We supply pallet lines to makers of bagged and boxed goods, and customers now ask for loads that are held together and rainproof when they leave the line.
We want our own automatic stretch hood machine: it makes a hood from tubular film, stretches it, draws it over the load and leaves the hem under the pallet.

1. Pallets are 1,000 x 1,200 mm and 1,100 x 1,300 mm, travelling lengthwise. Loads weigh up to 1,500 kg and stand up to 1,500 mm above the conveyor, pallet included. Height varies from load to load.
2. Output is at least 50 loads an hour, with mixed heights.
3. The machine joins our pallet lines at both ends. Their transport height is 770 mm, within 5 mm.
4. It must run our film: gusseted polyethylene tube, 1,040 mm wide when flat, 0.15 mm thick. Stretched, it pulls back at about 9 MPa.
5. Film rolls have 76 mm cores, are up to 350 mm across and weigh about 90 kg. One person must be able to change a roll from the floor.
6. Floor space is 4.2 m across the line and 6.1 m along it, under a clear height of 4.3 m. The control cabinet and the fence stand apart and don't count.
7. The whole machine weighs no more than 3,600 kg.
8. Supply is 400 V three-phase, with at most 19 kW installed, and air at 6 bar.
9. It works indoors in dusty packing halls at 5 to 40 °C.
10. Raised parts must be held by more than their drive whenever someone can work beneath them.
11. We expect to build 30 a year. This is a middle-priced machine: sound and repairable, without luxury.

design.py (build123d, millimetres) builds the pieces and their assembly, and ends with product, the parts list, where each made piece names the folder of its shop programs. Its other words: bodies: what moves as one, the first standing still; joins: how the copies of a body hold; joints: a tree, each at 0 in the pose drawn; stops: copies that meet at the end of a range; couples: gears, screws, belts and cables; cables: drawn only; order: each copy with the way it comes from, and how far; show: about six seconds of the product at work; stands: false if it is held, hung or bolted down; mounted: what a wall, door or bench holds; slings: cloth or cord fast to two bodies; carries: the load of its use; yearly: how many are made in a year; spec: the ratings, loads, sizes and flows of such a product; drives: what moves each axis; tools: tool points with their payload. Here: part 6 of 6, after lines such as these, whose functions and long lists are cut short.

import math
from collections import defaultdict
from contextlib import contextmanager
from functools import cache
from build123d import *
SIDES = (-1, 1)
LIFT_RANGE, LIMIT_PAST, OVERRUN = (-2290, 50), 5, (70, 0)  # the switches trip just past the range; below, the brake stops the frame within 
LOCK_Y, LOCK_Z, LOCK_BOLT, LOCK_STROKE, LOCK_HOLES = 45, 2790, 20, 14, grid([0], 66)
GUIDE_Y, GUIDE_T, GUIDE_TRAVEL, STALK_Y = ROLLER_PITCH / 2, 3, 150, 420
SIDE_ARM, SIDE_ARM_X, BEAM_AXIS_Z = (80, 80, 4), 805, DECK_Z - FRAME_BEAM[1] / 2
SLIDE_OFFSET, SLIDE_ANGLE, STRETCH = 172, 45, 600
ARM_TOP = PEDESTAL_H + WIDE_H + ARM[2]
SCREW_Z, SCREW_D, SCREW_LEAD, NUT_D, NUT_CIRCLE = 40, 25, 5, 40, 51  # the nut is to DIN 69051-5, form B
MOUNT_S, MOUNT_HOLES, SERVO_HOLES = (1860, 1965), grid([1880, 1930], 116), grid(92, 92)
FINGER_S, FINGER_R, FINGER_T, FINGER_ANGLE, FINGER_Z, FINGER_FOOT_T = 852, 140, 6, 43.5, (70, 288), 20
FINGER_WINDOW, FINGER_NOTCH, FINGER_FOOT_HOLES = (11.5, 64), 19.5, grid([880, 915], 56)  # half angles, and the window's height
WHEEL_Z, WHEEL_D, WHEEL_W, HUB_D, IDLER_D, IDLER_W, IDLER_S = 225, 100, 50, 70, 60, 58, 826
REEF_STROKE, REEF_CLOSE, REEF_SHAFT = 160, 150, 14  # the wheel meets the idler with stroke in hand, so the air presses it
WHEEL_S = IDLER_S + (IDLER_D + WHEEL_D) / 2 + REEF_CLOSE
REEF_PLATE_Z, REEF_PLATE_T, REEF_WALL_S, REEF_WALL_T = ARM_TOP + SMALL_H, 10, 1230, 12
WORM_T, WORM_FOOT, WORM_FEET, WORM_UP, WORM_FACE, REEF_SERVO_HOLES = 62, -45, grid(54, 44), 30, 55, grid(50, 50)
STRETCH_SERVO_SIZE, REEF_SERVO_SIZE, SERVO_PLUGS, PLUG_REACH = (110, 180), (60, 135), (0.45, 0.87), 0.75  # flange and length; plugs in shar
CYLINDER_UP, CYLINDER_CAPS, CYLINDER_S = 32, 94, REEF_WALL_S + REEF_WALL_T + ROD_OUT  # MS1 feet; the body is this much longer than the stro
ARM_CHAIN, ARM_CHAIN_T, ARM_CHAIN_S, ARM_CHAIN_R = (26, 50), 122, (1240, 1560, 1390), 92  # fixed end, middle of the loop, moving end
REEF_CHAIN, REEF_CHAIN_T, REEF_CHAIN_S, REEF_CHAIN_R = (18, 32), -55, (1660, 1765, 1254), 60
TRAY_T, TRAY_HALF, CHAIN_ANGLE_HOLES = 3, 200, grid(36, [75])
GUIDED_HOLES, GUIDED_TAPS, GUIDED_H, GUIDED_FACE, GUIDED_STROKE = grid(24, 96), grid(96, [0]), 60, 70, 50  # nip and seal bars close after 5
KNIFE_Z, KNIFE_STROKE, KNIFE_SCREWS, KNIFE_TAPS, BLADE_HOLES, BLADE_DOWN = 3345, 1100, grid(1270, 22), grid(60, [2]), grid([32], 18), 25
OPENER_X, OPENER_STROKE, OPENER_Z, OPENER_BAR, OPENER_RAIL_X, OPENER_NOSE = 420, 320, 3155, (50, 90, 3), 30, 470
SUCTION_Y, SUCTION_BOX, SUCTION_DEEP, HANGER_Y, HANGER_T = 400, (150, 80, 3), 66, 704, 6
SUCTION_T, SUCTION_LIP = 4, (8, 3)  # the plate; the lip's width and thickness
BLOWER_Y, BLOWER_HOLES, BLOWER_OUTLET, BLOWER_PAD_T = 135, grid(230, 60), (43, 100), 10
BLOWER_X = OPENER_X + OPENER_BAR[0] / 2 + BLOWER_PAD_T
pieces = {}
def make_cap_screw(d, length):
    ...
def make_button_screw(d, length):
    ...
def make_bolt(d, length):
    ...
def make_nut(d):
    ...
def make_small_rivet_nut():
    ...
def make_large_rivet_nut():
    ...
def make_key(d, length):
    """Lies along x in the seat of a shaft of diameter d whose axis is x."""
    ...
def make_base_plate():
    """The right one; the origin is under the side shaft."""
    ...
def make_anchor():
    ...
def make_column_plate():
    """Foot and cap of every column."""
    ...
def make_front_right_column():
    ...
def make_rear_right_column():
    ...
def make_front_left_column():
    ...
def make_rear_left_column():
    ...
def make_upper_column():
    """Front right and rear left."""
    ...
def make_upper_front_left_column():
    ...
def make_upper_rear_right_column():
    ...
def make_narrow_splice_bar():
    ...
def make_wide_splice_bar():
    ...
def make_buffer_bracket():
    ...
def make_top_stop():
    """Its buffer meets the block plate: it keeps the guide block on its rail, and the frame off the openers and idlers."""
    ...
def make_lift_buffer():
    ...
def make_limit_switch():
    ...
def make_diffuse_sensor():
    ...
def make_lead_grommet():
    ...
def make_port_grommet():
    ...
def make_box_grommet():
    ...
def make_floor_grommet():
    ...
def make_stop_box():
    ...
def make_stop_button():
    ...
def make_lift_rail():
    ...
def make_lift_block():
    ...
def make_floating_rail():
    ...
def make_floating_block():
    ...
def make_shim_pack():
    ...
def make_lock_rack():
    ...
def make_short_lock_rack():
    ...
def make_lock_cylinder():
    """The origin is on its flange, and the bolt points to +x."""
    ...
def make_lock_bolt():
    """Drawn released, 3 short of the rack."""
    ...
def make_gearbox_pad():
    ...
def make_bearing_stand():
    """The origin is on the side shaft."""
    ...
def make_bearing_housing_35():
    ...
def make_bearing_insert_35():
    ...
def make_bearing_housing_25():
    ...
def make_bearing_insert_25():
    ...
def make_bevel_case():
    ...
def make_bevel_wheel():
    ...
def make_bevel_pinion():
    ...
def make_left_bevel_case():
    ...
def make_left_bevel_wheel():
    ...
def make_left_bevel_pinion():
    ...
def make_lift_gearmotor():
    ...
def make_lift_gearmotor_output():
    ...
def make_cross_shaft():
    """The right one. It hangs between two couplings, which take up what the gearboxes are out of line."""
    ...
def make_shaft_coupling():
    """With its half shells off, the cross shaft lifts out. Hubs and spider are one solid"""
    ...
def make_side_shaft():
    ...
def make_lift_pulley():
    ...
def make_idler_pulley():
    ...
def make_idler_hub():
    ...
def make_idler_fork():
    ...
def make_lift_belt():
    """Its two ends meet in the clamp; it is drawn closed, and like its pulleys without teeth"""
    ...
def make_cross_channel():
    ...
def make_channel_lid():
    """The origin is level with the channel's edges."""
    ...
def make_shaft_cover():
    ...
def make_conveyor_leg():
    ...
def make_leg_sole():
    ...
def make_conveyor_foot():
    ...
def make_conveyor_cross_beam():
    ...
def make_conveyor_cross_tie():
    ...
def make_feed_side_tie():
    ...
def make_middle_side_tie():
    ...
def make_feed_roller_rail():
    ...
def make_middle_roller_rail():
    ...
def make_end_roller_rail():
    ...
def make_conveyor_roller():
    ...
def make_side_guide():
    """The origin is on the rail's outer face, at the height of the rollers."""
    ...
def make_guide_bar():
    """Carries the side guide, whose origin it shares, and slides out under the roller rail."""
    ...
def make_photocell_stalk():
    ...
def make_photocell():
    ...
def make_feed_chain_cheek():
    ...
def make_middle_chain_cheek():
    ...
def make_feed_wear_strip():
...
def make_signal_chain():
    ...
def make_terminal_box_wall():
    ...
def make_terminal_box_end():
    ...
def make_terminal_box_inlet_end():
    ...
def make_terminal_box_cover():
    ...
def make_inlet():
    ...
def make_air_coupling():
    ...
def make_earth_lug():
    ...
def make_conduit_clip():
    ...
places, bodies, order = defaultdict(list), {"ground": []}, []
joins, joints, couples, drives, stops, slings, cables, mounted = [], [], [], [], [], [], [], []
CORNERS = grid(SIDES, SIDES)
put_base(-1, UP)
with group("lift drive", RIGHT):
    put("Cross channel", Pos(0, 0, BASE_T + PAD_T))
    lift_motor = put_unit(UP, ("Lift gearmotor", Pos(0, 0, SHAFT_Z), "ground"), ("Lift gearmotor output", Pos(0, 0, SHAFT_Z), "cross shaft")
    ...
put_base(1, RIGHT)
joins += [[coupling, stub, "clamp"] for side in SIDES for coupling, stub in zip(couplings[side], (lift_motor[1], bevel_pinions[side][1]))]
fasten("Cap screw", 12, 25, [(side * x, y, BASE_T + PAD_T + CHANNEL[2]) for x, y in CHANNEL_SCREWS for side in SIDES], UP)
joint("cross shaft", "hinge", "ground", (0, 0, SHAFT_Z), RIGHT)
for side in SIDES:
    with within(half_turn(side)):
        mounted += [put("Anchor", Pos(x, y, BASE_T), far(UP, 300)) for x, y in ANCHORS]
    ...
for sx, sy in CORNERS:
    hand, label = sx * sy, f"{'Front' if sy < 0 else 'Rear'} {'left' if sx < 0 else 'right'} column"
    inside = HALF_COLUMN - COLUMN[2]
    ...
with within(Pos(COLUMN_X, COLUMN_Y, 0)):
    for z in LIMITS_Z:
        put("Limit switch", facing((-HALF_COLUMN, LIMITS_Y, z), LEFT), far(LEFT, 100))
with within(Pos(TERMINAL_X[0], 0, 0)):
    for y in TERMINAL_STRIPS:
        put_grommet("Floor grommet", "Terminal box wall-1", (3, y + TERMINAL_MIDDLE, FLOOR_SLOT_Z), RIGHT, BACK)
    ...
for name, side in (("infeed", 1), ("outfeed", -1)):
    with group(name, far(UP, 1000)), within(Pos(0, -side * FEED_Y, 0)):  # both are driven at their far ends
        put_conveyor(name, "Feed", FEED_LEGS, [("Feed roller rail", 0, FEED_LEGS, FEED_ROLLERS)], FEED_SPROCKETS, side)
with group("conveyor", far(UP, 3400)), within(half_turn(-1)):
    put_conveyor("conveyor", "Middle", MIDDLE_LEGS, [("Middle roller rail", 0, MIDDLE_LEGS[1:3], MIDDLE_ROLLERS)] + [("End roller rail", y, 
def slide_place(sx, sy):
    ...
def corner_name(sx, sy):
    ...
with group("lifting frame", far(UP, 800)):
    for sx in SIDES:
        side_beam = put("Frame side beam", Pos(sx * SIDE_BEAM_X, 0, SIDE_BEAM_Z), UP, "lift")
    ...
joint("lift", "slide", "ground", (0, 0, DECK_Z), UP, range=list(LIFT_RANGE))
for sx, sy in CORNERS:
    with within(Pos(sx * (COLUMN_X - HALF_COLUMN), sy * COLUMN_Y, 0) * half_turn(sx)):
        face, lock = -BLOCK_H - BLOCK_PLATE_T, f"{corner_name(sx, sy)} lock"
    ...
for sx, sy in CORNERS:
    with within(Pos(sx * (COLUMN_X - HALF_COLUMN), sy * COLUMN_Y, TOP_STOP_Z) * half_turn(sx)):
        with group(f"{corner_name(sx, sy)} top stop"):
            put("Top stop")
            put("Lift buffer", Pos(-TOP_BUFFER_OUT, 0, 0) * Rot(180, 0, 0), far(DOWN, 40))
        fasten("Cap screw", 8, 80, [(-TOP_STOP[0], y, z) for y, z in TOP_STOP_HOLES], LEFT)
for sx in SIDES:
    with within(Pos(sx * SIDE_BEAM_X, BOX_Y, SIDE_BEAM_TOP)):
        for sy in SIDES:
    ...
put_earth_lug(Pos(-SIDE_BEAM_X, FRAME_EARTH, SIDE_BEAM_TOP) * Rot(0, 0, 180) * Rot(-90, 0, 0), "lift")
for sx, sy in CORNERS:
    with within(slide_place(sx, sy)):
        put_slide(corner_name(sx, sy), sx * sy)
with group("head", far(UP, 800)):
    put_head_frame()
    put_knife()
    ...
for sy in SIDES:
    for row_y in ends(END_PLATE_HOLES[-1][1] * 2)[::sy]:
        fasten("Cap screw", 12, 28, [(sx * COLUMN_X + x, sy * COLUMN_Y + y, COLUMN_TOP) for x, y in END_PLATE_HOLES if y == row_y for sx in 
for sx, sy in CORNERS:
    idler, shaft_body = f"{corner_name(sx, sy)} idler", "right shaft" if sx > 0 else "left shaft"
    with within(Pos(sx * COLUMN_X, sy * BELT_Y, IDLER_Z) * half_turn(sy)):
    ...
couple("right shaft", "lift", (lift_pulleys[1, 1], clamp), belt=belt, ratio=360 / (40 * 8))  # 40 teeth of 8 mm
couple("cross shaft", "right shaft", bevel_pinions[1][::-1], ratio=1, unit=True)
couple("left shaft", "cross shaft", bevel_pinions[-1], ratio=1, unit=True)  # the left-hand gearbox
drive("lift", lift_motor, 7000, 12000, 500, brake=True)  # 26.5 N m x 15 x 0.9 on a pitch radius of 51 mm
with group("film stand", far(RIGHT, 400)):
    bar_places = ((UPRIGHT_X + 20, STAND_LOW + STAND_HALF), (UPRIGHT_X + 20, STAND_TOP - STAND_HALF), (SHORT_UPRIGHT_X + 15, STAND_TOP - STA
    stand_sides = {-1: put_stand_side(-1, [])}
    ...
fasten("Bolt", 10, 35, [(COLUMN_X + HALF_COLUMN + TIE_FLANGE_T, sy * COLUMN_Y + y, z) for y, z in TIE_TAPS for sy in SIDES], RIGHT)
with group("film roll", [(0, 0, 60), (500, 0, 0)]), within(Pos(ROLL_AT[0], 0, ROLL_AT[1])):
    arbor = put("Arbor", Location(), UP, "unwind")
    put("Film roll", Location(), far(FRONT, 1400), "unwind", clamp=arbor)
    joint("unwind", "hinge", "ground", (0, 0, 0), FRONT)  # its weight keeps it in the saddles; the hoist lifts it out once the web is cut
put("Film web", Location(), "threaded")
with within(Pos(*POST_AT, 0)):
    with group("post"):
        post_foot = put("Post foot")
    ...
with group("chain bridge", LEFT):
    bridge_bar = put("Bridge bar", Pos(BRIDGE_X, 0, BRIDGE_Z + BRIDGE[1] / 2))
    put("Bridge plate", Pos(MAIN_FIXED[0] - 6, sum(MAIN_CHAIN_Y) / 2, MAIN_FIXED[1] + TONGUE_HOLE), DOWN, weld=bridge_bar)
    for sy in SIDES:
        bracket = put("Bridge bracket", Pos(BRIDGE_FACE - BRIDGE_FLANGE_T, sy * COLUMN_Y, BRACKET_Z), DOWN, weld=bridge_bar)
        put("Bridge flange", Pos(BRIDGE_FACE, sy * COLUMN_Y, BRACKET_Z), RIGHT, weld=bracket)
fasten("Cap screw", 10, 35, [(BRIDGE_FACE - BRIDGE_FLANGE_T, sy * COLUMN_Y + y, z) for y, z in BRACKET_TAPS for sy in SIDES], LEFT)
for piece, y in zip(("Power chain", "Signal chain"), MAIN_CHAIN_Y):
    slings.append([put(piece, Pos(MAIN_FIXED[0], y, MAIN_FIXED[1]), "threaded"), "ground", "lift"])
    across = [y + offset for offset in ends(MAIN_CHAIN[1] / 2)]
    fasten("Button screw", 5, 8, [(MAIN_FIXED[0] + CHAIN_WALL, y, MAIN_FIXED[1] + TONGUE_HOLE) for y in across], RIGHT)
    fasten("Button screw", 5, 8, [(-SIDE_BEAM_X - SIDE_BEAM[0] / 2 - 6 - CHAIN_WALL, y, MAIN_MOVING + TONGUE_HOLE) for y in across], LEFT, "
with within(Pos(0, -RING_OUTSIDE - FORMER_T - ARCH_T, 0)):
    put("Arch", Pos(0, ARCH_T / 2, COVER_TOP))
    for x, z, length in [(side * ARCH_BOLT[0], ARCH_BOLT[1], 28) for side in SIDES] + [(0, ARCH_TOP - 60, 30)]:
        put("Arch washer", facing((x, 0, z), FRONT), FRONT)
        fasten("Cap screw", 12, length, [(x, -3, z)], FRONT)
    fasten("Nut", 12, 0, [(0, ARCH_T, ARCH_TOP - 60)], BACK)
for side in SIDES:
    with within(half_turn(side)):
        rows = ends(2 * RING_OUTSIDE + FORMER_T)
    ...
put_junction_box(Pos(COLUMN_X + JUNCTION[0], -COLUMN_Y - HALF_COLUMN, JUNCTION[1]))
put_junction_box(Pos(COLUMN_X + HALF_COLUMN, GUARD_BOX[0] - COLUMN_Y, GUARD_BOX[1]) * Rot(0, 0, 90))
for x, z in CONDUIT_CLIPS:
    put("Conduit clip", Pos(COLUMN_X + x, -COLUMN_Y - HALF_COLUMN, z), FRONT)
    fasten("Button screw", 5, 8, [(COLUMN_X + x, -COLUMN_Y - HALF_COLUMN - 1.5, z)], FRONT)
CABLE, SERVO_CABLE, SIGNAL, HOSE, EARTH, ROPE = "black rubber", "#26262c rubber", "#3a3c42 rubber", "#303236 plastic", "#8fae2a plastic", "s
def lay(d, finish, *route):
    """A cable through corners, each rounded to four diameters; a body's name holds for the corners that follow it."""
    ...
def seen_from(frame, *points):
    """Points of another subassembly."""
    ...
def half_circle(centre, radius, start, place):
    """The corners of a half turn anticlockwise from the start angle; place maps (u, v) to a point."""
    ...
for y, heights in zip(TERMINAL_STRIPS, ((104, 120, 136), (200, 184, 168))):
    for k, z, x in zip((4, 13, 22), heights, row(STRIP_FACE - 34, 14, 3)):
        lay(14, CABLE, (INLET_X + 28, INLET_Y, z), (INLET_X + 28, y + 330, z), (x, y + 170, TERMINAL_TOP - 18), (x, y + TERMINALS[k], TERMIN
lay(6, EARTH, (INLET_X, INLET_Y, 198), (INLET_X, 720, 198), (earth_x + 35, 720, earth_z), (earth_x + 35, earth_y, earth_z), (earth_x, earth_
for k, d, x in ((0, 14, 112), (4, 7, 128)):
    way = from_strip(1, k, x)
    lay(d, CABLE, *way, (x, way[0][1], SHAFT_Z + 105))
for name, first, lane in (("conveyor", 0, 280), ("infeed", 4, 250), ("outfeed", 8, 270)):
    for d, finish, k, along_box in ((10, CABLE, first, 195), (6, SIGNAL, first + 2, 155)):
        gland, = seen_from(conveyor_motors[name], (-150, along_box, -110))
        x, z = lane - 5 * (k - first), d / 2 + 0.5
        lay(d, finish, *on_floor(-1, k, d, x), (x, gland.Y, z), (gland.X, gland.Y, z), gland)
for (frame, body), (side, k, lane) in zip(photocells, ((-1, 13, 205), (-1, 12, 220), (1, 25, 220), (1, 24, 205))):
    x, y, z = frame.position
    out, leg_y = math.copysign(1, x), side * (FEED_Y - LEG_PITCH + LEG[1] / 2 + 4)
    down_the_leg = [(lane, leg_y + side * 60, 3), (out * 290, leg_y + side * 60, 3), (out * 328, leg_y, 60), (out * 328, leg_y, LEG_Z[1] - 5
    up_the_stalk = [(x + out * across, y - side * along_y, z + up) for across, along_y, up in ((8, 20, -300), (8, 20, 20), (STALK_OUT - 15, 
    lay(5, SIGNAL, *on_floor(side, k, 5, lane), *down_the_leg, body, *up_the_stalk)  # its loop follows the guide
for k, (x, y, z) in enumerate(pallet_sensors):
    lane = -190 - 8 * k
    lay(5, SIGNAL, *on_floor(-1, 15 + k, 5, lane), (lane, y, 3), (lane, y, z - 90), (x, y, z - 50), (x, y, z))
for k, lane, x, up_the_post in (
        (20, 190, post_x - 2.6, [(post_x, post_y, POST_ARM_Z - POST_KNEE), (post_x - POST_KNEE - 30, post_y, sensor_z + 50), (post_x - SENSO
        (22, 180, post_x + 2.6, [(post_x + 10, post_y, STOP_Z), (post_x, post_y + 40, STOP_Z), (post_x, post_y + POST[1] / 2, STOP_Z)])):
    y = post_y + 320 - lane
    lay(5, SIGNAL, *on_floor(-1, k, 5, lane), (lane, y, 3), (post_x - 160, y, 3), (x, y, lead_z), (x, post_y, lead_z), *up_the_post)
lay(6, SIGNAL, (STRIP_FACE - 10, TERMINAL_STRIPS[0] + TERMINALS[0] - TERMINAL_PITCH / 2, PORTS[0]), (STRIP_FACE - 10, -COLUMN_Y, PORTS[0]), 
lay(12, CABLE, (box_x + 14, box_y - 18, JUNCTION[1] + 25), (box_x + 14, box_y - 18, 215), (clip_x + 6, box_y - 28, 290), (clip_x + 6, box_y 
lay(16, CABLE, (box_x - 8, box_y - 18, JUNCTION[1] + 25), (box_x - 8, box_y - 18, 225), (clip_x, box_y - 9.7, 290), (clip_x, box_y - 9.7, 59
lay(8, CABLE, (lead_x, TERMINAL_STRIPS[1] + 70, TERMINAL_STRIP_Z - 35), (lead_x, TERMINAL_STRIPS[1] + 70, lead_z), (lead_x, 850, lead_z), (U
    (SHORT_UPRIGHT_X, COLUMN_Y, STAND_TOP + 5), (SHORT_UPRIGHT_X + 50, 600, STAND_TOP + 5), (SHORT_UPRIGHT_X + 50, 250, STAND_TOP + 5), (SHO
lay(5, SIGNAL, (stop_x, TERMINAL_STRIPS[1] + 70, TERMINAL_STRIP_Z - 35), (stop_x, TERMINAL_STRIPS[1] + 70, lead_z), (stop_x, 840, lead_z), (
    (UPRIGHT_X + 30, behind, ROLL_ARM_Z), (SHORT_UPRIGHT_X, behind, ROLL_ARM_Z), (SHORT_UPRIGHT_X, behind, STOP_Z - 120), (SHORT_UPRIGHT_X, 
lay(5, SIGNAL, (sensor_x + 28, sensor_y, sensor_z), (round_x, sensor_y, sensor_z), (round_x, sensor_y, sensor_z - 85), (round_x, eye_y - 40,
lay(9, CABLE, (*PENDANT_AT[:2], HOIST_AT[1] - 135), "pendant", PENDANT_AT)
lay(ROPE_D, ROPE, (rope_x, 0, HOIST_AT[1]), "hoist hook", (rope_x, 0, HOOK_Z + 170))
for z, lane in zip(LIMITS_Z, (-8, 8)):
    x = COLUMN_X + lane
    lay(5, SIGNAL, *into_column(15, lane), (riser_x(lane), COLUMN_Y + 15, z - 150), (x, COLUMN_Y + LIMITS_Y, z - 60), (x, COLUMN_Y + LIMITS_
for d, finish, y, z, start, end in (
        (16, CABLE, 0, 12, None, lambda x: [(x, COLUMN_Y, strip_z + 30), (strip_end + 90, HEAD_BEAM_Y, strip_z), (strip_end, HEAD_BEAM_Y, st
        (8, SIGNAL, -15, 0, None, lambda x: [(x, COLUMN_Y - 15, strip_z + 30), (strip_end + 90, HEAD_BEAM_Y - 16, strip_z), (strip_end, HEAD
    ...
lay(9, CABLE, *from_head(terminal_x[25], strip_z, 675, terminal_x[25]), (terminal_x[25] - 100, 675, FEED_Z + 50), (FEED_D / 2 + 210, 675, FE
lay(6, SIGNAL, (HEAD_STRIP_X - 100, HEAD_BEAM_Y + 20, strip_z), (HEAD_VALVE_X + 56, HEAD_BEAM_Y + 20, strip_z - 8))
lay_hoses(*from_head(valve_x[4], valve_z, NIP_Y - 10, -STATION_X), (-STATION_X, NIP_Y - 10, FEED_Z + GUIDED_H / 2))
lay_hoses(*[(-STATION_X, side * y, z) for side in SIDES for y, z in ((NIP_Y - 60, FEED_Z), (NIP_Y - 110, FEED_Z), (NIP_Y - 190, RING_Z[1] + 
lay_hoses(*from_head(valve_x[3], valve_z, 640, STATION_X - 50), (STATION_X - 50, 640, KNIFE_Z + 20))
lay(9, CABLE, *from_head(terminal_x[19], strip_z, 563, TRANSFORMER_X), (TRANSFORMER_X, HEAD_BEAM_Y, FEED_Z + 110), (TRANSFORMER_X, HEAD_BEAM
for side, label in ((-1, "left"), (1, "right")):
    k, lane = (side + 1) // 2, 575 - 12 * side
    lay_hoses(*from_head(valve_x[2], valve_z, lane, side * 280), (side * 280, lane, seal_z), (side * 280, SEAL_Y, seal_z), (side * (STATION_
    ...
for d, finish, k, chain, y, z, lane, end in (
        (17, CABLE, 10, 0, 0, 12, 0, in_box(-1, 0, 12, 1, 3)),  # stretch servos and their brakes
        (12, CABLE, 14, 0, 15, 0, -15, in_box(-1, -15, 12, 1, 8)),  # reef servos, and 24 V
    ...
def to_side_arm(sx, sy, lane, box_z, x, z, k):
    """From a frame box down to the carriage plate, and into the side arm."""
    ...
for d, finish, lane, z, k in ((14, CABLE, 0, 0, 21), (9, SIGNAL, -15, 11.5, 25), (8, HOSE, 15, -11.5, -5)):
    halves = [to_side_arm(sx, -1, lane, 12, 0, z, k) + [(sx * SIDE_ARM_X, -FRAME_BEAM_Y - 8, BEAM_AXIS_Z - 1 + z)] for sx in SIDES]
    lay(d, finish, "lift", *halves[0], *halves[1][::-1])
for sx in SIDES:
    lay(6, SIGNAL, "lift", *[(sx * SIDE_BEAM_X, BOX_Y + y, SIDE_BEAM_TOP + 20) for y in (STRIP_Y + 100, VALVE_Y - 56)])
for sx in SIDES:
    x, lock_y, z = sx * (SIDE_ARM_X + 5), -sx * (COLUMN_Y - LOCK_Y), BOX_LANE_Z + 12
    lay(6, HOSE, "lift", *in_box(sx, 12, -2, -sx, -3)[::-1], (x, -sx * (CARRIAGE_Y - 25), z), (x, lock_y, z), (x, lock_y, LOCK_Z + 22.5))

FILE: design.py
# To each slide: the stretch servo through the outrigger, the reefing unit through the two small chains
for sx, sy in CORNERS:
    name, side, frame = corner_name(sx, sy), sx * sy, slide_place(sx, sy)
    turn_at = lambda x, z: (sx * (SIDE_ARM_X + x), sy * (SIDE_ARM_X + x + SLIDE_OFFSET - 55), BEAM_AXIS_Z - 2 + z)
    for d, share, z, t in zip((8, 6), SERVO_PLUGS, (-5, 5), (30, 15)):
        s, plug, k = MOUNT_S[1] + share * STRETCH_SERVO_SIZE[1], PLUG_REACH * STRETCH_SERVO_SIZE[0], (12 if z > 0 else 1) + 2 * (sy > 0)
        way = seen_from(frame, (1400, -side * t, -27), (1890, side * t, -27), (s, side * (plug + 40), -27), (s, side * (plug + 40), SCREW_Z), (s, side * plug, SCREW_Z))
        lay(d, SERVO_CABLE, "lift", *to_side_arm(sx, sy, 10 + t / 2.5, -10, 15, z, k), turn_at(15, z), *way)
    for d, finish, lane, k, share in ((7, SERVO_CABLE, -1, 8 + sy, SERVO_PLUGS[0]), (5, SERVO_CABLE, 0, 17 + sy, SERVO_PLUGS[1]), (6, HOSE, 1, -3 + sy, None), (6, HOSE, -1.55, -3 + sy, None)):
        z, t, low = -8 * lane, side * (ARM_CHAIN_T + 12 * lane), TRAY_T + ARM_CHAIN[0] / 2
        s_port, high, s_turn = math.sqrt(2) * (SIDE_ARM_X - 15) - 55 / math.sqrt(2), low + 2 * ARM_CHAIN_R, CYLINDER_S + 25 - 12 * lane
        way = ["lift", *to_side_arm(sx, sy, -12 + 10 * lane, -10 if share else 2, -15, z, k), turn_at(-15, z), *seen_from(frame, (s_port, t, z - 42), (s_port, t, low), *half_circle((ARM_CHAIN_S[1], low + ARM_CHAIN_R), ARM_CHAIN_R, -90, lambda s, z: (s, t, z)))]
        way += [f"{name} stretch", *seen_from(frame, (s_turn, t, high))]
        if share:
            t, low, s = REEF_CHAIN_T + side * (10 * lane + 5), ARM_TOP + REEF_CHAIN[0] / 2, WHEEL_S + WORM_FACE + share * REEF_SERVO_SIZE[1]
            servo_z, plug, high = WHEEL_Z + WORM_UP, WORM_T + PLUG_REACH * REEF_SERVO_SIZE[0], low + 2 * REEF_CHAIN_R
            way += seen_from(frame, (s_turn, t, ARM_CHAIN_TOP + ARM_CHAIN[0] / 2), (1420, t, ARM_CHAIN_TOP + ARM_CHAIN[0] / 2), (1580, t, low + 4), *half_circle((REEF_CHAIN_S[1], low + REEF_CHAIN_R), REEF_CHAIN_R, -90, lambda s, z: (s, t, z)))
            way += [f"{name} approach", *seen_from(frame, (REEF_WALL_S - 32 + 16 * lane, t, high), (s, 25, servo_z + 43), (s, plug + 28, servo_z + 43), (s, plug + 28, servo_z - 1), (s, plug, servo_z - 1))]
        else:
            cap_s, cap_t = (s_turn, 0) if lane == 1 else (CYLINDER_S + REEF_STROKE + CYLINDER_CAPS - 13, side * 12)
            way += seen_from(frame, *[(s, cap_t, high) for s in sorted({s_turn, cap_s})], (cap_s, cap_t, ARM_TOP + CYLINDER_UP + 24))
        lay(d, finish, *way)

# ---------------------------------------------------------------- the product
def all_corners(part, value):
    return {f"{corner_name(sx, sy)} {part}": value for sx, sy in CORNERS}


def both(part, value, of=""):
    return {f"{of}{label} {part}": value for label in ("left", "right")}


FILM_PULL, PALLET_WEIGHT = 4000, 15000  # newtons on each finger, from 2.1 m of 0.15 film at 9 MPa, and on the conveyor
ENTER, TUCK = -495, -200  # the stretch at which the tube's corners drop between fingers and wheels, and that at which the fingers are under the pallet
finger_tips, hood_seats = ([[round(v, 1) for v in (at * Pos(-FINGER_T / 2, 0, WHEEL_Z + side * (FINGER_WINDOW[1] / 2 + 10))).position] for at in places["Finger"]] for side in (1, -1))  # the gathered hood lies under the wheel
locks = [joint["name"] for joint in joints if joint["name"].endswith("lock")]

product = {
    "name": "Stretch hood machine",
    "yearly": 30,

    "pieces": {name: pieces[name] for name in places},
    "bodies": bodies,
    "joins": joins,
    "joints": joints,
    "couples": couples,
    "drives": drives,
    "stops": stops,
    "slings": slings,
    "tools": [{"on": f"Finger-{k}", "at": tip, "payload_kg": 2} for k, tip in enumerate(finger_tips, 1)],
    "carries": [{"on": ["Middle chain track-1", "Middle roller rail-1", "Middle roller rail-2"], "newtons": PALLET_WEIGHT}],
    # The cabinet with its main switch, PLC, safety relay, inverters and servo drives stands apart, as do the air unit and the fence with its light curtains; its lead plugs into the inlet.
    # Rails: 400 V 40 A three-phase; 220 V 32 A from the isolation transformer; 24 V 10 A. Each drive, starter and transformer has its own breaker: 16 A for the lift and the stretch servos, 10 A or less for the others. Air at 6 bar, through a dump valve.
    # Inlet: lift and four stretch servos on the 15 contacts of 40 A; their brakes and 24 V on 12 of the 20 of 10 A; reef servos 12, conveyors with brakes 15, feed 3, blowers 6, sealing 2 and hoist 2 on the 40 of 16 A; 68 of the 75 signal contacts.
    # Six 14 mm leads take these 135 cores to the 224 poles of the two strips in the base; each cable has its own terminals.
    # Earth: 10 mm2 from the inlet to its own screw on the base, and from the strip's rail to screws on the head and the lifting frame; a core of each power cable also earths its motor.
    # Lift motor 8.3 A with its 400 V brake: inverter and brake contactor, 14 mm cable from the rear strip; its encoder: the inverter's input, 7 mm cable.
    # Three conveyor motors 2.7 A with brakes: an inverter and a brake contactor each, 10 mm floor cables; their encoders: the inverters' inputs, 6 mm cables.
    # Feed motor 1.6 A with encoder: inverter; two blowers 0.7 A: motor starters; sealing transformer 7.5 A: impulse controller. All by the 16 mm main (12 x 2.5 mm2: 3 + 6 + 2 + earth) and the 8 mm signal main up the rear right column.
    # Two seal bands 48 V 31 A for 3 s a minute, with thermocouples: 10 mm cables (2 x 4 mm2) from the transformer beside them.
    # Four stretch servos 6 A (18 A peak) with 24 V brakes: a servo drive with brake output each, 17 mm main (21 x 1.5 mm2) through the power chain to the frame boxes, then 8 mm cables.
    # Four reef servos 2.8 A (8.4 A peak): a servo drive each, 12 mm main (18 x 0.75 mm2, with the boxes' 24 V), then 7 mm cables. The eight encoders and the field bus: 12 mm main (18 pairs) through the signal chain, then 6 and 5 mm cables.
    # Valve islands, the two light barriers, four pallet sensors, height sensor and film-end sensor: 24 V, field bus modules on the strips, 5 to 8 mm cables. The frame comes down only while the pallet covers the inner two sensors and not the outer two.
    # Each cylinder has two hoses from its valve, and each lock one. Their reed switches' thin leads run with them to the same modules, and are left off
    # Hoist 230 V 2.2 A: its own breaker, 8 mm cable, worked from its pendant.
    # The two stop buttons, the fence and the overtravel switches (5 mm cables) open both channels of the safety relay: it cuts the sealing, brakes the drives, lets the brakes of lift, slides and conveyors fall in, takes the torque off, and vents the air, which sets the locks.
    # The fence unlocks only when both locks are in and the frame has been lowered until it rests on them.
    "cables": cables,
    "order": order,
    "stands": False,
    "mounted": mounted,
    "show": [
        {"move": {**both("guide", GUIDE_TRAVEL, "infeed "), **both("guide", GUIDE_TRAVEL, "outfeed ")}, "seconds": 0.5},  # the guides are set for a pallet 1100 wide
        {"move": {"infeed": -1080, "conveyor": 1080, "lift": -120, **all_corners("stretch", ENTER)}, "seconds": 4.5},  # the load runs in
        {"move": {"feed": 530, "unwind": 120}, "seconds": 1},  # the tube's end comes down between the suction boxes
        {"move": both("opener", OPENER_STROKE), "seconds": 1.6},
        {"move": {**both("opener", 0), "feed": 920, "unwind": 210}, "seconds": 1.6},  # they open its mouth, and the feed gives the film for it
        {"move": {"lift": 40}, "seconds": 0.5},  # the fingers enter it
        {"move": {**all_corners("stretch", ENTER + 25), **all_corners("approach", REEF_CLOSE)}, "seconds": 0.8},
        {"move": {"feed": 3070, "unwind": 700, **all_corners("reef", -1720)}, "seconds": 4},  # a hood 2140 long is reefed
        {"move": both("seal", GUIDED_STROKE), "seconds": 0.5},
        {"move": {"knife": KNIFE_STROKE}, "seconds": 1.4},
        {"move": {**both("seal", 0), "lift": 0}, "seconds": 0.5},
        {"move": all_corners("stretch", 0), "seconds": 2},  # it is stretched
        {"move": {"lift": LIFT_RANGE[0] + 10, "knife": 0, **all_corners("reef", 0)}, "seconds": 4.6},  # and drawn down over the load
        {"move": {**all_corners("stretch", TUCK), **all_corners("approach", 0)}, "seconds": 0.8},  # its hem is let go under the pallet
        {"move": all_corners("stretch", 0), "seconds": 0.8},
        {"move": {"lift": 0}, "seconds": 4.6},
        {"move": {"conveyor": 1440, "outfeed": -360, **dict.fromkeys(locks, LOCK_STROKE)}, "seconds": 1.5},
    ],
    "spec": {
        "size": [3795, 5500, 3900],
        "grams": 3200000,
        "volts": 400,
        "watts": 19000,
        "flows": [{"of": "air", "bar": 0.07, "bore": 8, "in": [side * (OPENER_X - OPENER_BAR[0] / 2 - SUCTION_DEEP - SUCTION_T / 2), side * SUCTION_Y, OPENER_Z],  # from a suction box to its blower's outlet
                   "out": [side * (BLOWER_X + BLOWER_OUTLET[0]), side * (BLOWER_Y + BLOWER_OUTLET[1] - 5), OPENER_Z]} for side in SIDES],
        "loads": [{"on": f"Finger-{k}", "newtons": FILM_PULL, "at": tip, "way": [-math.copysign(0.707, tip[0]), -math.copysign(0.707, tip[1]), 0]} for k, tip in enumerate(hood_seats, 1)],
    },
}

if __name__ == "__main__":
    assembly = Compound(children=[
        *[at * make_base_plate() for at in places["Base plate"]],  # Base plate
        *[at * make_gearbox_pad() for at in places["Gearbox pad"]],  # Gearbox pad
        *[at * make_bearing_stand() for at in places["Bearing stand"]],  # Bearing stand
        *[at * make_left_bevel_case() for at in places["Left bevel case"]],  # Left bevel case
        *[at * make_left_bevel_wheel() for at in places["Left bevel wheel"]],  # Left bevel wheel
        *[at * make_left_bevel_pinion() for at in places["Left bevel pinion"]],  # Left bevel pinion
        *[at * make_key(35, 40) for at in places["Key 10x8x40"]],  # Key 10x8x40
        *[at * make_cap_screw(12, 35) for at in places["Cap screw M12x35"]],  # Cap screw M12x35
        *[at * make_side_shaft() for at in places["Side shaft"]],  # Side shaft
        *[at * make_bearing_housing_35() for at in places["Bearing housing 35"]],  # Bearing housing 35
        *[at * make_bearing_insert_35() for at in places["Bearing insert 35"]],  # Bearing insert 35
        *[at * make_cap_screw(12, 30) for at in places["Cap screw M12x30"]],  # Cap screw M12x30
        *[at * make_lift_pulley() for at in places["Lift pulley"]],  # Lift pulley
        *[at * make_cross_channel() for at in places["Cross channel"]],  # Cross channel
        *[at * make_lift_gearmotor() for at in places["Lift gearmotor"]],  # Lift gearmotor
        *[at * make_lift_gearmotor_output() for at in places["Lift gearmotor output"]],  # Lift gearmotor output
        *[at * make_cap_screw(12, 40) for at in places["Cap screw M12x40"]],  # Cap screw M12x40
        *[at * make_nut(12) for at in places["Nut M12"]],  # Nut M12
        *[at * make_cross_shaft() for at in places["Cross shaft"]],  # Cross shaft
        *[at * make_shaft_coupling() for at in places["Shaft coupling"]],  # Shaft coupling
        *[at * make_terminal_box_wall() for at in places["Terminal box wall"]],  # Terminal box wall
        *[at * make_terminal_box_end() for at in places["Terminal box end"]],  # Terminal box end
        *[at * make_terminal_box_inlet_end() for at in places["Terminal box inlet end"]],  # Terminal box inlet end
        *[at * make_bevel_case() for at in places["Bevel case"]],  # Bevel case
        *[at * make_bevel_wheel() for at in places["Bevel wheel"]],  # Bevel wheel
        *[at * make_bevel_pinion() for at in places["Bevel pinion"]],  # Bevel pinion
        *[at * make_cap_screw(12, 25) for at in places["Cap screw M12x25"]],  # Cap screw M12x25
        *[at * make_anchor() for at in places["Anchor"]],  # Anchor
        *[at * make_channel_lid() for at in places["Channel lid"]],  # Channel lid
        *[at * make_button_screw(5, 8) for at in places["Button screw M5x8"]],  # Button screw M5x8
        *[at * make_shaft_cover() for at in places["Shaft cover"]],  # Shaft cover
        *[at * make_button_screw(6, 12) for at in places["Button screw M6x12"]],  # Button screw M6x12
        *[at * make_column_plate() for at in places["Column plate"]],  # Column plate
        *[at * make_front_left_column() for at in places["Front left column"]],  # Front left column
        *[at * make_buffer_bracket() for at in places["Buffer bracket"]],  # Buffer bracket
        *[at * make_large_rivet_nut() for at in places["Large rivet nut"]],  # Large rivet nut
        *[at * make_lift_buffer() for at in places["Lift buffer"]],  # Lift buffer
        *[at * make_wide_splice_bar() for at in places["Wide splice bar"]],  # Wide splice bar
        *[at * make_narrow_splice_bar() for at in places["Narrow splice bar"]],  # Narrow splice bar
        *[at * make_cap_screw(12, 20) for at in places["Cap screw M12x20"]],  # Cap screw M12x20
        *[at * make_upper_front_left_column() for at in places["Upper front left column"]],  # Upper front left column
        *[at * make_floating_rail() for at in places["Floating rail"]],  # Floating rail
        *[at * make_button_screw(8, 12) for at in places["Button screw M8x12"]],  # Button screw M8x12
        *[at * make_floating_block() for at in places["Floating block"]],  # Floating block
        *[at * make_rear_left_column() for at in places["Rear left column"]],  # Rear left column
        *[at * make_lock_rack() for at in places["Lock rack"]],  # Lock rack
        *[at * make_short_lock_rack() for at in places["Short lock rack"]],  # Short lock rack
        *[at * make_port_grommet() for at in places["Port grommet"]],  # Port grommet
        *[at * make_upper_column() for at in places["Upper column"]],  # Upper column
        *[at * make_front_right_column() for at in places["Front right column"]],  # Front right column
        *[at * make_lead_grommet() for at in places["Lead grommet"]],  # Lead grommet
        *[at * make_lift_rail() for at in places["Lift rail"]],  # Lift rail
        *[at * make_lift_block() for at in places["Lift block"]],  # Lift block
        *[at * make_rear_right_column() for at in places["Rear right column"]],  # Rear right column
        *[at * make_upper_rear_right_column() for at in places["Upper rear right column"]],  # Upper rear right column
        *[at * make_limit_switch() for at in places["Limit switch"]],  # Limit switch
        *[at * make_floor_grommet() for at in places["Floor grommet"]],  # Floor grommet
        *[at * make_terminal_strip() for at in places["Terminal strip"]],  # Terminal strip
        *[at * make_mounting_rail() for at in places["Mounting rail"]],  # Mounting rail
        *[at * make_cap_screw(5, 10) for at in places["Cap screw M5x10"]],  # Cap screw M5x10
        *[at * make_nut(5) for at in places["Nut M5"]],  # Nut M5
        *[at * make_inlet() for at in places["Inlet"]],  # Inlet
        *[at * make_cap_screw(6, 14) for at in places["Cap screw M6x14"]],  # Cap screw M6x14
        *[at * make_air_coupling() for at in places["Air coupling"]],  # Air coupling
        *[at * make_earth_lug() for at in places["Earth lug"]],  # Earth lug
        *[at * make_cap_screw(6, 10) for at in places["Cap screw M6x10"]],  # Cap screw M6x10
        *[at * make_terminal_box_cover() for at in places["Terminal box cover"]],  # Terminal box cover
        *[at * make_button_screw(5, 10) for at in places["Button screw M5x10"]],  # Button screw M5x10
        *[at * make_conveyor_leg() for at in places["Conveyor leg"]],  # Conveyor leg
        *[at * make_leg_sole() for at in places["Leg sole"]],  # Leg sole
        *[at * make_conveyor_cross_beam() for at in places["Conveyor cross beam"]],  # Conveyor cross beam
        *[at * make_conveyor_cross_tie() for at in places["Conveyor cross tie"]],  # Conveyor cross tie
        *[at * make_feed_side_tie() for at in places["Feed side tie"]],  # Feed side tie
        *[at * make_feed_motor_plate() for at in places["Feed motor plate"]],  # Feed motor plate
        *[at * make_feed_roller_rail() for at in places["Feed roller rail"]],  # Feed roller rail
        *[at * make_feed_chain_cheek() for at in places["Feed chain cheek"]],  # Feed chain cheek
        *[at * make_feed_chain_track() for at in places["Feed chain track"]],  # Feed chain track
        *[at * make_tension_lug() for at in places["Tension lug"]],  # Tension lug
        *[at * make_return_pad() for at in places["Return pad"]],  # Return pad
        *[at * make_cap_screw(5, 20) for at in places["Cap screw M5x20"]],  # Cap screw M5x20
        *[at * make_feed_wear_strip() for at in places["Feed wear strip"]],  # Feed wear strip
        *[at * make_button_screw(5, 20) for at in places["Button screw M5x20"]],  # Button screw M5x20
        *[at * make_conveyor_foot() for at in places["Conveyor foot"]],  # Conveyor foot
        *[at * make_head_sprocket() for at in places["Head sprocket"]],  # Head sprocket
        *[at * make_sprocket_shaft() for at in places["Sprocket shaft"]],  # Sprocket shaft
        *[at * make_key(25, 50) for at in places["Key 8x7x50"]],  # Key 8x7x50
        *[at * make_bearing_housing_25() for at in places["Bearing housing 25"]],  # Bearing housing 25
        *[at * make_bearing_insert_25() for at in places["Bearing insert 25"]],  # Bearing insert 25
        *[at * make_cap_screw(10, 25) for at in places["Cap screw M10x25"]],  # Cap screw M10x25
        *[at * make_drive_sprocket() for at in places["Drive sprocket"]],  # Drive sprocket
        *[at * make_tail_sprocket() for at in places["Tail sprocket"]],  # Tail sprocket
        *[at * make_tail_hub() for at in places["Tail hub"]],  # Tail hub
        *[at * make_tension_block() for at in places["Tension block"]],  # Tension block
        *[at * make_cap_screw(16, 130) for at in places["Cap screw M16x130"]],  # Cap screw M16x130
        *[at * make_nut(16) for at in places["Nut M16"]],  # Nut M16
        *[at * make_bolt(10, 60) for at in places["Bolt M10x60"]],  # Bolt M10x60
        *[at * make_conveyor_motor() for at in places["Conveyor motor"]],  # Conveyor motor
        *[at * make_conveyor_motor_shaft() for at in places["Conveyor motor shaft"]],  # Conveyor motor shaft
        *[at * make_bolt(10, 25) for at in places["Bolt M10x25"]],  # Bolt M10x25
        *[at * make_drive_chain() for at in places["Drive chain"]],  # Drive chain
        *[at * make_feed_chain() for at in places["Feed chain"]],  # Feed chain
        *[at * make_conveyor_roller() for at in places["Conveyor roller"]],  # Conveyor roller
        *[at * make_bolt(8, 16) for at in places["Bolt M8x16"]],  # Bolt M8x16
        *[at * make_side_guide() for at in places["Side guide"]],  # Side guide
        *[at * make_guide_bar() for at in places["Guide bar"]],  # Guide bar
        *[at * make_photocell_stalk() for at in places["Photocell stalk"]],  # Photocell stalk
        *[at * make_photocell() for at in places["Photocell"]],  # Photocell
        *[at * make_cap_screw(4, 12) for at in places["Cap screw M4x12"]],  # Cap screw M4x12
        *[at * make_bolt(8, 20) for at in places["Bolt M8x20"]],  # Bolt M8x20
        *[at * make_nut(8) for at in places["Nut M8"]],  # Nut M8
        *[at * make_middle_side_tie() for at in places["Middle side tie"]],  # Middle side tie
        *[at * make_middle_motor_plate() for at in places["Middle motor plate"]],  # Middle motor plate
        *[at * make_middle_roller_rail() for at in places["Middle roller rail"]],  # Middle roller rail
        *[at * make_end_roller_rail() for at in places["End roller rail"]],  # End roller rail
        *[at * make_middle_chain_cheek() for at in places["Middle chain cheek"]],  # Middle chain cheek
        *[at * make_middle_chain_track() for at in places["Middle chain track"]],  # Middle chain track
        *[at * make_sensor_shelf() for at in places["Sensor shelf"]],  # Sensor shelf
        *[at * make_middle_wear_strip() for at in places["Middle wear strip"]],  # Middle wear strip
        *[at * make_diffuse_sensor() for at in places["Diffuse sensor"]],  # Diffuse sensor
        *[at * make_middle_chain() for at in places["Middle chain"]],  # Middle chain
        *[at * make_frame_side_beam() for at in places["Frame side beam"]],  # Frame side beam
        *[at * make_frame_box_end() for at in places["Frame box end"]],  # Frame box end
        *[at * make_carriage_plate() for at in places["Carriage plate"]],  # Carriage plate
        *[at * make_belt_anchor() for at in places["Belt anchor"]],  # Belt anchor
        *[at * make_side_arm() for at in places["Side arm"]],  # Side arm
        *[at * make_block_plate() for at in places["Block plate"]],  # Block plate
        *[at * make_outrigger() for at in places["Outrigger"]],  # Outrigger
        *[at * make_inner_outrigger_cap() for at in places["Inner outrigger cap"]],  # Inner outrigger cap
        *[at * make_outer_outrigger_cap() for at in places["Outer outrigger cap"]],  # Outer outrigger cap
        *[at * make_deck() for at in places["Deck"]],  # Deck
        *[at * make_chain_plate() for at in places["Chain plate"]],  # Chain plate
        *[at * make_frame_beam() for at in places["Frame beam"]],  # Frame beam
        *[at * make_frame_crest() for at in places["Frame crest"]],  # Frame crest
        *[at * make_crest_cap() for at in places["Crest cap"]],  # Crest cap
        *[at * make_beam_strap() for at in places["Beam strap"]],  # Beam strap
        *[at * make_chain_tray() for at in places["Chain tray"]],  # Chain tray
        *[at * make_shim_pack() for at in places["Shim pack"]],  # Shim pack
        *[at * make_cap_screw(8, 28) for at in places["Cap screw M8x28"]],  # Cap screw M8x28
        *[at * make_lock_cylinder() for at in places["Lock cylinder"]],  # Lock cylinder
        *[at * make_lock_bolt() for at in places["Lock bolt"]],  # Lock bolt
        *[at * make_cap_screw(6, 20) for at in places["Cap screw M6x20"]],  # Cap screw M6x20
        *[at * make_top_stop() for at in places["Top stop"]],  # Top stop
        *[at * make_cap_screw(8, 80) for at in places["Cap screw M8x80"]],  # Cap screw M8x80
        *[at * make_box_grommet() for at in places["Box grommet"]],  # Box grommet
        *[at * make_cap_screw(5, 8) for at in places["Cap screw M5x8"]],  # Cap screw M5x8
        *[at * make_valve_island() for at in places["Valve island"]],  # Valve island
        *[at * make_cap_screw(5, 12) for at in places["Cap screw M5x12"]],  # Cap screw M5x12
        *[at * make_frame_box_cover() for at in places["Frame box cover"]],  # Frame box cover
        *[at * make_ball_screw() for at in places["Ball screw"]],  # Ball screw
        *[at * make_ball_nut() for at in places["Ball nut"]],  # Ball nut
        *[at * make_tail_plate() for at in places["Tail plate"]],  # Tail plate
        *[at * make_button_screw(6, 20) for at in places["Button screw M6x20"]],  # Button screw M6x20
        *[at * make_outer_slide_buffer() for at in places["Outer slide buffer"]],  # Outer slide buffer
        *[at * make_inner_slide_buffer() for at in places["Inner slide buffer"]],  # Inner slide buffer
        *[at * make_screw_bearing_outer() for at in places["Screw bearing outer"]],  # Screw bearing outer
        *[at * make_screw_bearing_inner() for at in places["Screw bearing inner"]],  # Screw bearing inner
        *[at * make_pedestal() for at in places["Pedestal"]],  # Pedestal
        *[at * make_servo_bracket() for at in places["Servo bracket"]],  # Servo bracket
        *[at * make_thrust_bearing() for at in places["Thrust bearing"]],  # Thrust bearing
        *[at * make_coupling() for at in places["Coupling"]],  # Coupling
        *[at * make_stretch_servo() for at in places["Stretch servo"]],  # Stretch servo
        *[at * make_stretch_rotor() for at in places["Stretch rotor"]],  # Stretch rotor
        *[at * make_cap_screw(8, 22) for at in places["Cap screw M8x22"]],  # Cap screw M8x22
        *[at * make_wide_rail() for at in places["Wide rail"]],  # Wide rail
        *[at * make_wide_block() for at in places["Wide block"]],  # Wide block
        *[at * make_cap_screw(6, 85) for at in places["Cap screw M6x85"]],  # Cap screw M6x85
        *[at * make_slide_arm() for at in places["Slide arm"]],  # Slide arm
        *[at * make_cap_screw(5, 30) for at in places["Cap screw M5x30"]],  # Cap screw M5x30
        *[at * make_finger_foot() for at in places["Finger foot"]],  # Finger foot
        *[at * make_finger() for at in places["Finger"]],  # Finger
        *[at * make_finger_bead() for at in places["Finger bead"]],  # Finger bead
        *[at * make_finger_rib() for at in places["Finger rib"]],  # Finger rib
        *[at * make_finger_idler() for at in places["Finger idler"]],  # Finger idler
        *[at * make_button_screw(8, 30) for at in places["Button screw M8x30"]],  # Button screw M8x30
        *[at * make_reef_rail() for at in places["Reef rail"]],  # Reef rail
        *[at * make_cap_screw(5, 18) for at in places["Cap screw M5x18"]],  # Cap screw M5x18
        *[at * make_reef_block() for at in places["Reef block"]],  # Reef block
        *[at * make_reef_carriage() for at in places["Reef carriage"]],  # Reef carriage
        *[at * make_reef_wall() for at in places["Reef wall"]],  # Reef wall
        *[at * make_reef_riser() for at in places["Reef riser"]],  # Reef riser
        *[at * make_reef_shelf() for at in places["Reef shelf"]],  # Reef shelf
        *[at * make_worm_case() for at in places["Worm case"]],  # Worm case
        *[at * make_worm() for at in places["Worm"]],  # Worm
        *[at * make_worm_wheel() for at in places["Worm wheel"]],  # Worm wheel
        *[at * make_reef_servo() for at in places["Reef servo"]],  # Reef servo
        *[at * make_reef_rotor() for at in places["Reef rotor"]],  # Reef rotor
        *[at * make_cap_screw(4, 20) for at in places["Cap screw M4x20"]],  # Cap screw M4x20
        *[at * make_key(14, 32) for at in places["Key 5x5x32"]],  # Key 5x5x32
        *[at * make_wheel_hub() for at in places["Wheel hub"]],  # Wheel hub
        *[at * make_wheel_tyre() for at in places["Wheel tyre"]],  # Wheel tyre
        *[at * make_hub_washer() for at in places["Hub washer"]],  # Hub washer
        *[at * make_cap_screw(6, 16) for at in places["Cap screw M6x16"]],  # Cap screw M6x16
        *[at * make_button_screw(6, 18) for at in places["Button screw M6x18"]],  # Button screw M6x18
        *[at * make_cap_screw(5, 16) for at in places["Cap screw M5x16"]],  # Cap screw M5x16
        *[at * make_reef_cylinder() for at in places["Reef cylinder"]],  # Reef cylinder
        *[at * make_reef_piston() for at in places["Reef piston"]],  # Reef piston
        *[at * make_cap_screw(6, 12) for at in places["Cap screw M6x12"]],  # Cap screw M6x12
        *[at * make_chain_angle() for at in places["Chain angle"]],  # Chain angle
        *[at * make_arm_chain() for at in places["Arm chain"]],  # Arm chain
        *[at * make_reef_chain() for at in places["Reef chain"]],  # Reef chain
        *[at * make_head_side_beam() for at in places["Head side beam"]],  # Head side beam
        *[at * make_head_tie() for at in places["Head tie"]],  # Head tie
        *[at * make_station_beam() for at in places["Station beam"]],  # Station beam
        *[at * make_front_head_beam() for at in places["Front head beam"]],  # Front head beam
        *[at * make_rear_head_beam() for at in places["Rear head beam"]],  # Rear head beam
        *[at * make_feed_pad() for at in places["Feed pad"]],  # Feed pad
        *[at * make_nip_riser() for at in places["Nip riser"]],  # Nip riser
        *[at * make_feed_cheek() for at in places["Feed cheek"]],  # Feed cheek
        *[at * make_mouth_roller_plate() for at in places["Mouth roller plate"]],  # Mouth roller plate
        *[at * make_head_roller_bracket() for at in places["Head roller bracket"]],  # Head roller bracket
        *[at * make_draw_bolt_seat() for at in places["Draw bolt seat"]],  # Draw bolt seat
        *[at * make_head_pad() for at in places["Head pad"]],  # Head pad
        *[at * make_front_former() for at in places["Front former"]],  # Front former
        *[at * make_fascia_end_post() for at in places["Fascia end post"]],  # Fascia end post
        *[at * make_fascia_post() for at in places["Fascia post"]],  # Fascia post
        *[at * make_rear_former() for at in places["Rear former"]],  # Rear former
        *[at * make_knife_cylinder() for at in places["Knife cylinder"]],  # Knife cylinder
        *[at * make_knife_slider() for at in places["Knife slider"]],  # Knife slider
        *[at * make_knife_arm() for at in places["Knife arm"]],  # Knife arm
        *[at * make_blade() for at in places["Blade"]],  # Blade
        *[at * make_cap_screw(4, 6) for at in places["Cap screw M4x6"]],  # Cap screw M4x6
        *[at * make_knife_washer() for at in places["Knife washer"]],  # Knife washer
        *[at * make_cap_screw(5, 50) for at in places["Cap screw M5x50"]],  # Cap screw M5x50
        *[at * make_feed_tube() for at in places["Feed tube"]],  # Feed tube
        *[at * make_feed_plug() for at in places["Feed plug"]],  # Feed plug
        *[at * make_feed_shaft() for at in places["Feed shaft"]],  # Feed shaft
        *[at * make_feed_sleeve() for at in places["Feed sleeve"]],  # Feed sleeve
        *[at * make_feed_motor() for at in places["Feed motor"]],  # Feed motor
        *[at * make_feed_motor_output() for at in places["Feed motor output"]],  # Feed motor output
        *[at * make_bolt(8, 18) for at in places["Bolt M8x18"]],  # Bolt M8x18
        *[at * make_guided_cylinder() for at in places["Guided cylinder"]],  # Guided cylinder
        *[at * make_guided_plate() for at in places["Guided plate"]],  # Guided plate
        *[at * make_cap_screw(6, 70) for at in places["Cap screw M6x70"]],  # Cap screw M6x70
        *[at * make_nip_roller() for at in places["Nip roller"]],  # Nip roller
        *[at * make_cap_screw(6, 30) for at in places["Cap screw M6x30"]],  # Cap screw M6x30
        *[at * make_seal_bar() for at in places["Seal bar"]],  # Seal bar
        *[at * make_cap_screw(6, 45) for at in places["Cap screw M6x45"]],  # Cap screw M6x45
        *[at * make_seal_band() for at in places["Seal band"]],  # Seal band
        *[at * make_mouth_roller() for at in places["Mouth roller"]],  # Mouth roller
        *[at * make_opener_rail() for at in places["Opener rail"]],  # Opener rail
        *[at * make_opener_block() for at in places["Opener block"]],  # Opener block
        *[at * make_opener_bar() for at in places["Opener bar"]],  # Opener bar
        *[at * make_opener_lug() for at in places["Opener lug"]],  # Opener lug
        *[at * make_opener_hanger() for at in places["Opener hanger"]],  # Opener hanger
        *[at * make_suction_box() for at in places["Suction box"]],  # Suction box
        *[at * make_suction_plate() for at in places["Suction plate"]],  # Suction plate
        *[at * make_suction_lip() for at in places["Suction lip"]],  # Suction lip
        *[at * make_blower_pad() for at in places["Blower pad"]],  # Blower pad
        *[at * make_blower() for at in places["Blower"]],  # Blower
        *[at * make_opener_cylinder() for at in places["Opener cylinder"]],  # Opener cylinder
        *[at * make_opener_piston() for at in places["Opener piston"]],  # Opener piston
        *[at * make_head_roller() for at in places["Head roller"]],  # Head roller
        *[at * make_seal_transformer() for at in places["Seal transformer"]],  # Seal transformer
        *[at * make_cap_screw(12, 28) for at in places["Cap screw M12x28"]],  # Cap screw M12x28
        *[at * make_idler_fork() for at in places["Idler fork"]],  # Idler fork
        *[at * make_idler_pulley() for at in places["Idler pulley"]],  # Idler pulley
        *[at * make_idler_hub() for at in places["Idler hub"]],  # Idler hub
        *[at * make_cap_screw(12, 80) for at in places["Cap screw M12x80"]],  # Cap screw M12x80
        *[at * make_bolt(16, 220) for at in places["Bolt M16x220"]],  # Bolt M16x220
        *[at * make_lift_belt() for at in places["Lift belt"]],  # Lift belt
        *[at * make_belt_clamp() for at in places["Belt clamp"]],  # Belt clamp
        *[at * make_cap_screw(6, 25) for at in places["Cap screw M6x25"]],  # Cap screw M6x25
        *[at * make_stand_upright() for at in places["Stand upright"]],  # Stand upright
        *[at * make_long_sleeve() for at in places["Long sleeve"]],  # Long sleeve
        *[at * make_short_sleeve() for at in places["Short sleeve"]],  # Short sleeve
        *[at * make_stand_sill() for at in places["Stand sill"]],  # Stand sill
        *[at * make_roll_arm() for at in places["Roll arm"]],  # Roll arm
        *[at * make_stand_top_bar() for at in places["Stand top bar"]],  # Stand top bar
        *[at * make_stand_short_upright() for at in places["Stand short upright"]],  # Stand short upright
        *[at * make_stand_rung() for at in places["Stand rung"]],  # Stand rung
        *[at * make_stand_brace() for at in places["Stand brace"]],  # Stand brace
        *[at * make_stand_strut() for at in places["Stand strut"]],  # Stand strut
        *[at * make_stand_foot_pad() for at in places["Stand foot pad"]],  # Stand foot pad
        *[at * make_stand_roller_bracket() for at in places["Stand roller bracket"]],  # Stand roller bracket
        *[at * make_dancer_pin() for at in places["Dancer pin"]],  # Dancer pin
        *[at * make_roll_cradle() for at in places["Roll cradle"]],  # Roll cradle
        *[at * make_stand_cross_bar() for at in places["Stand cross bar"]],  # Stand cross bar
        *[at * make_hoist_plate() for at in places["Hoist plate"]],  # Hoist plate
        *[at * make_hoist_seat() for at in places["Hoist seat"]],  # Hoist seat
        *[at * make_film_end_bracket() for at in places["Film end bracket"]],  # Film end bracket
        *[at * make_small_rivet_nut() for at in places["Small rivet nut"]],  # Small rivet nut
        *[at * make_stop_box() for at in places["Stop box"]],  # Stop box
        *[at * make_stop_button() for at in places["Stop button"]],  # Stop button
        *[at * make_tube_plug() for at in places["Tube plug"]],  # Tube plug
        *[at * make_stand_foot() for at in places["Stand foot"]],  # Stand foot
        *[at * make_stand_tie() for at in places["Stand tie"]],  # Stand tie
        *[at * make_tie_flange() for at in places["Tie flange"]],  # Tie flange
        *[at * make_bolt(10, 35) for at in places["Bolt M10x35"]],  # Bolt M10x35
        *[at * make_arbor_stop() for at in places["Arbor stop"]],  # Arbor stop
        *[at * make_brake_saddle() for at in places["Brake saddle"]],  # Brake saddle
        *[at * make_button_screw(8, 45) for at in places["Button screw M8x45"]],  # Button screw M8x45
        *[at * make_saddle_washer() for at in places["Saddle washer"]],  # Saddle washer
        *[at * make_stand_roller() for at in places["Stand roller"]],  # Stand roller
        *[at * make_bolt(8, 65) for at in places["Bolt M8x65"]],  # Bolt M8x65
        *[at * make_dancer_shaft() for at in places["Dancer shaft"]],  # Dancer shaft
        *[at * make_pillow_block() for at in places["Pillow block"]],  # Pillow block
        *[at * make_pillow_insert() for at in places["Pillow insert"]],  # Pillow insert
        *[at * make_bolt(10, 120) for at in places["Bolt M10x120"]],  # Bolt M10x120
        *[at * make_nut(10) for at in places["Nut M10"]],  # Nut M10

        *[at * make_dancer_arm() for at in places["Dancer arm"]],  # Dancer arm
        *[at * make_dancer_roller() for at in places["Dancer roller"]],  # Dancer roller
        *[at * make_junction_box() for at in places["Junction box"]],  # Junction box
        *[at * make_hoist_body() for at in places["Hoist body"]],  # Hoist body
        *[at * make_hoist_motor() for at in places["Hoist motor"]],  # Hoist motor
        *[at * make_hoist_drum() for at in places["Hoist drum"]],  # Hoist drum
        *[at * make_cap_screw(8, 20) for at in places["Cap screw M8x20"]],  # Cap screw M8x20
        *[at * make_hoist_hook() for at in places["Hoist hook"]],  # Hoist hook
        *[at * make_pendant() for at in places["Pendant"]],  # Pendant
        *[at * make_arbor() for at in places["Arbor"]],  # Arbor
        *[at * make_film_roll() for at in places["Film roll"]],  # Film roll
        *[at * make_film_web() for at in places["Film web"]],  # Film web
        *[at * make_post_foot() for at in places["Post foot"]],  # Post foot
        *[at * make_post() for at in places["Post"]],  # Post
        *[at * make_post_knee() for at in places["Post knee"]],  # Post knee
        *[at * make_lifting_eye() for at in places["Lifting eye"]],  # Lifting eye
        *[at * make_post_arm() for at in places["Post arm"]],  # Post arm
        *[at * make_post_cap() for at in places["Post cap"]],  # Post cap
        *[at * make_height_sensor() for at in places["Height sensor"]],  # Height sensor
        *[at * make_hand_hole_cover() for at in places["Hand hole cover"]],  # Hand hole cover
        *[at * make_post_anchor() for at in places["Post anchor"]],  # Post anchor
        *[at * make_bridge_bar() for at in places["Bridge bar"]],  # Bridge bar
        *[at * make_bridge_plate() for at in places["Bridge plate"]],  # Bridge plate
        *[at * make_bridge_bracket() for at in places["Bridge bracket"]],  # Bridge bracket
        *[at * make_bridge_flange() for at in places["Bridge flange"]],  # Bridge flange
        *[at * make_cap_screw(10, 35) for at in places["Cap screw M10x35"]],  # Cap screw M10x35
        *[at * make_power_chain() for at in places["Power chain"]],  # Power chain
        *[at * make_signal_chain() for at in places["Signal chain"]],  # Signal chain
        *[at * make_arch() for at in places["Arch"]],  # Arch
        *[at * make_arch_washer() for at in places["Arch washer"]],  # Arch washer
        *[at * make_side_cover() for at in places["Side cover"]],  # Side cover
        *[at * make_fascia() for at in places["Fascia"]],  # Fascia
        *[at * make_conduit_clip() for at in places["Conduit clip"]],  # Conduit clip
    ])
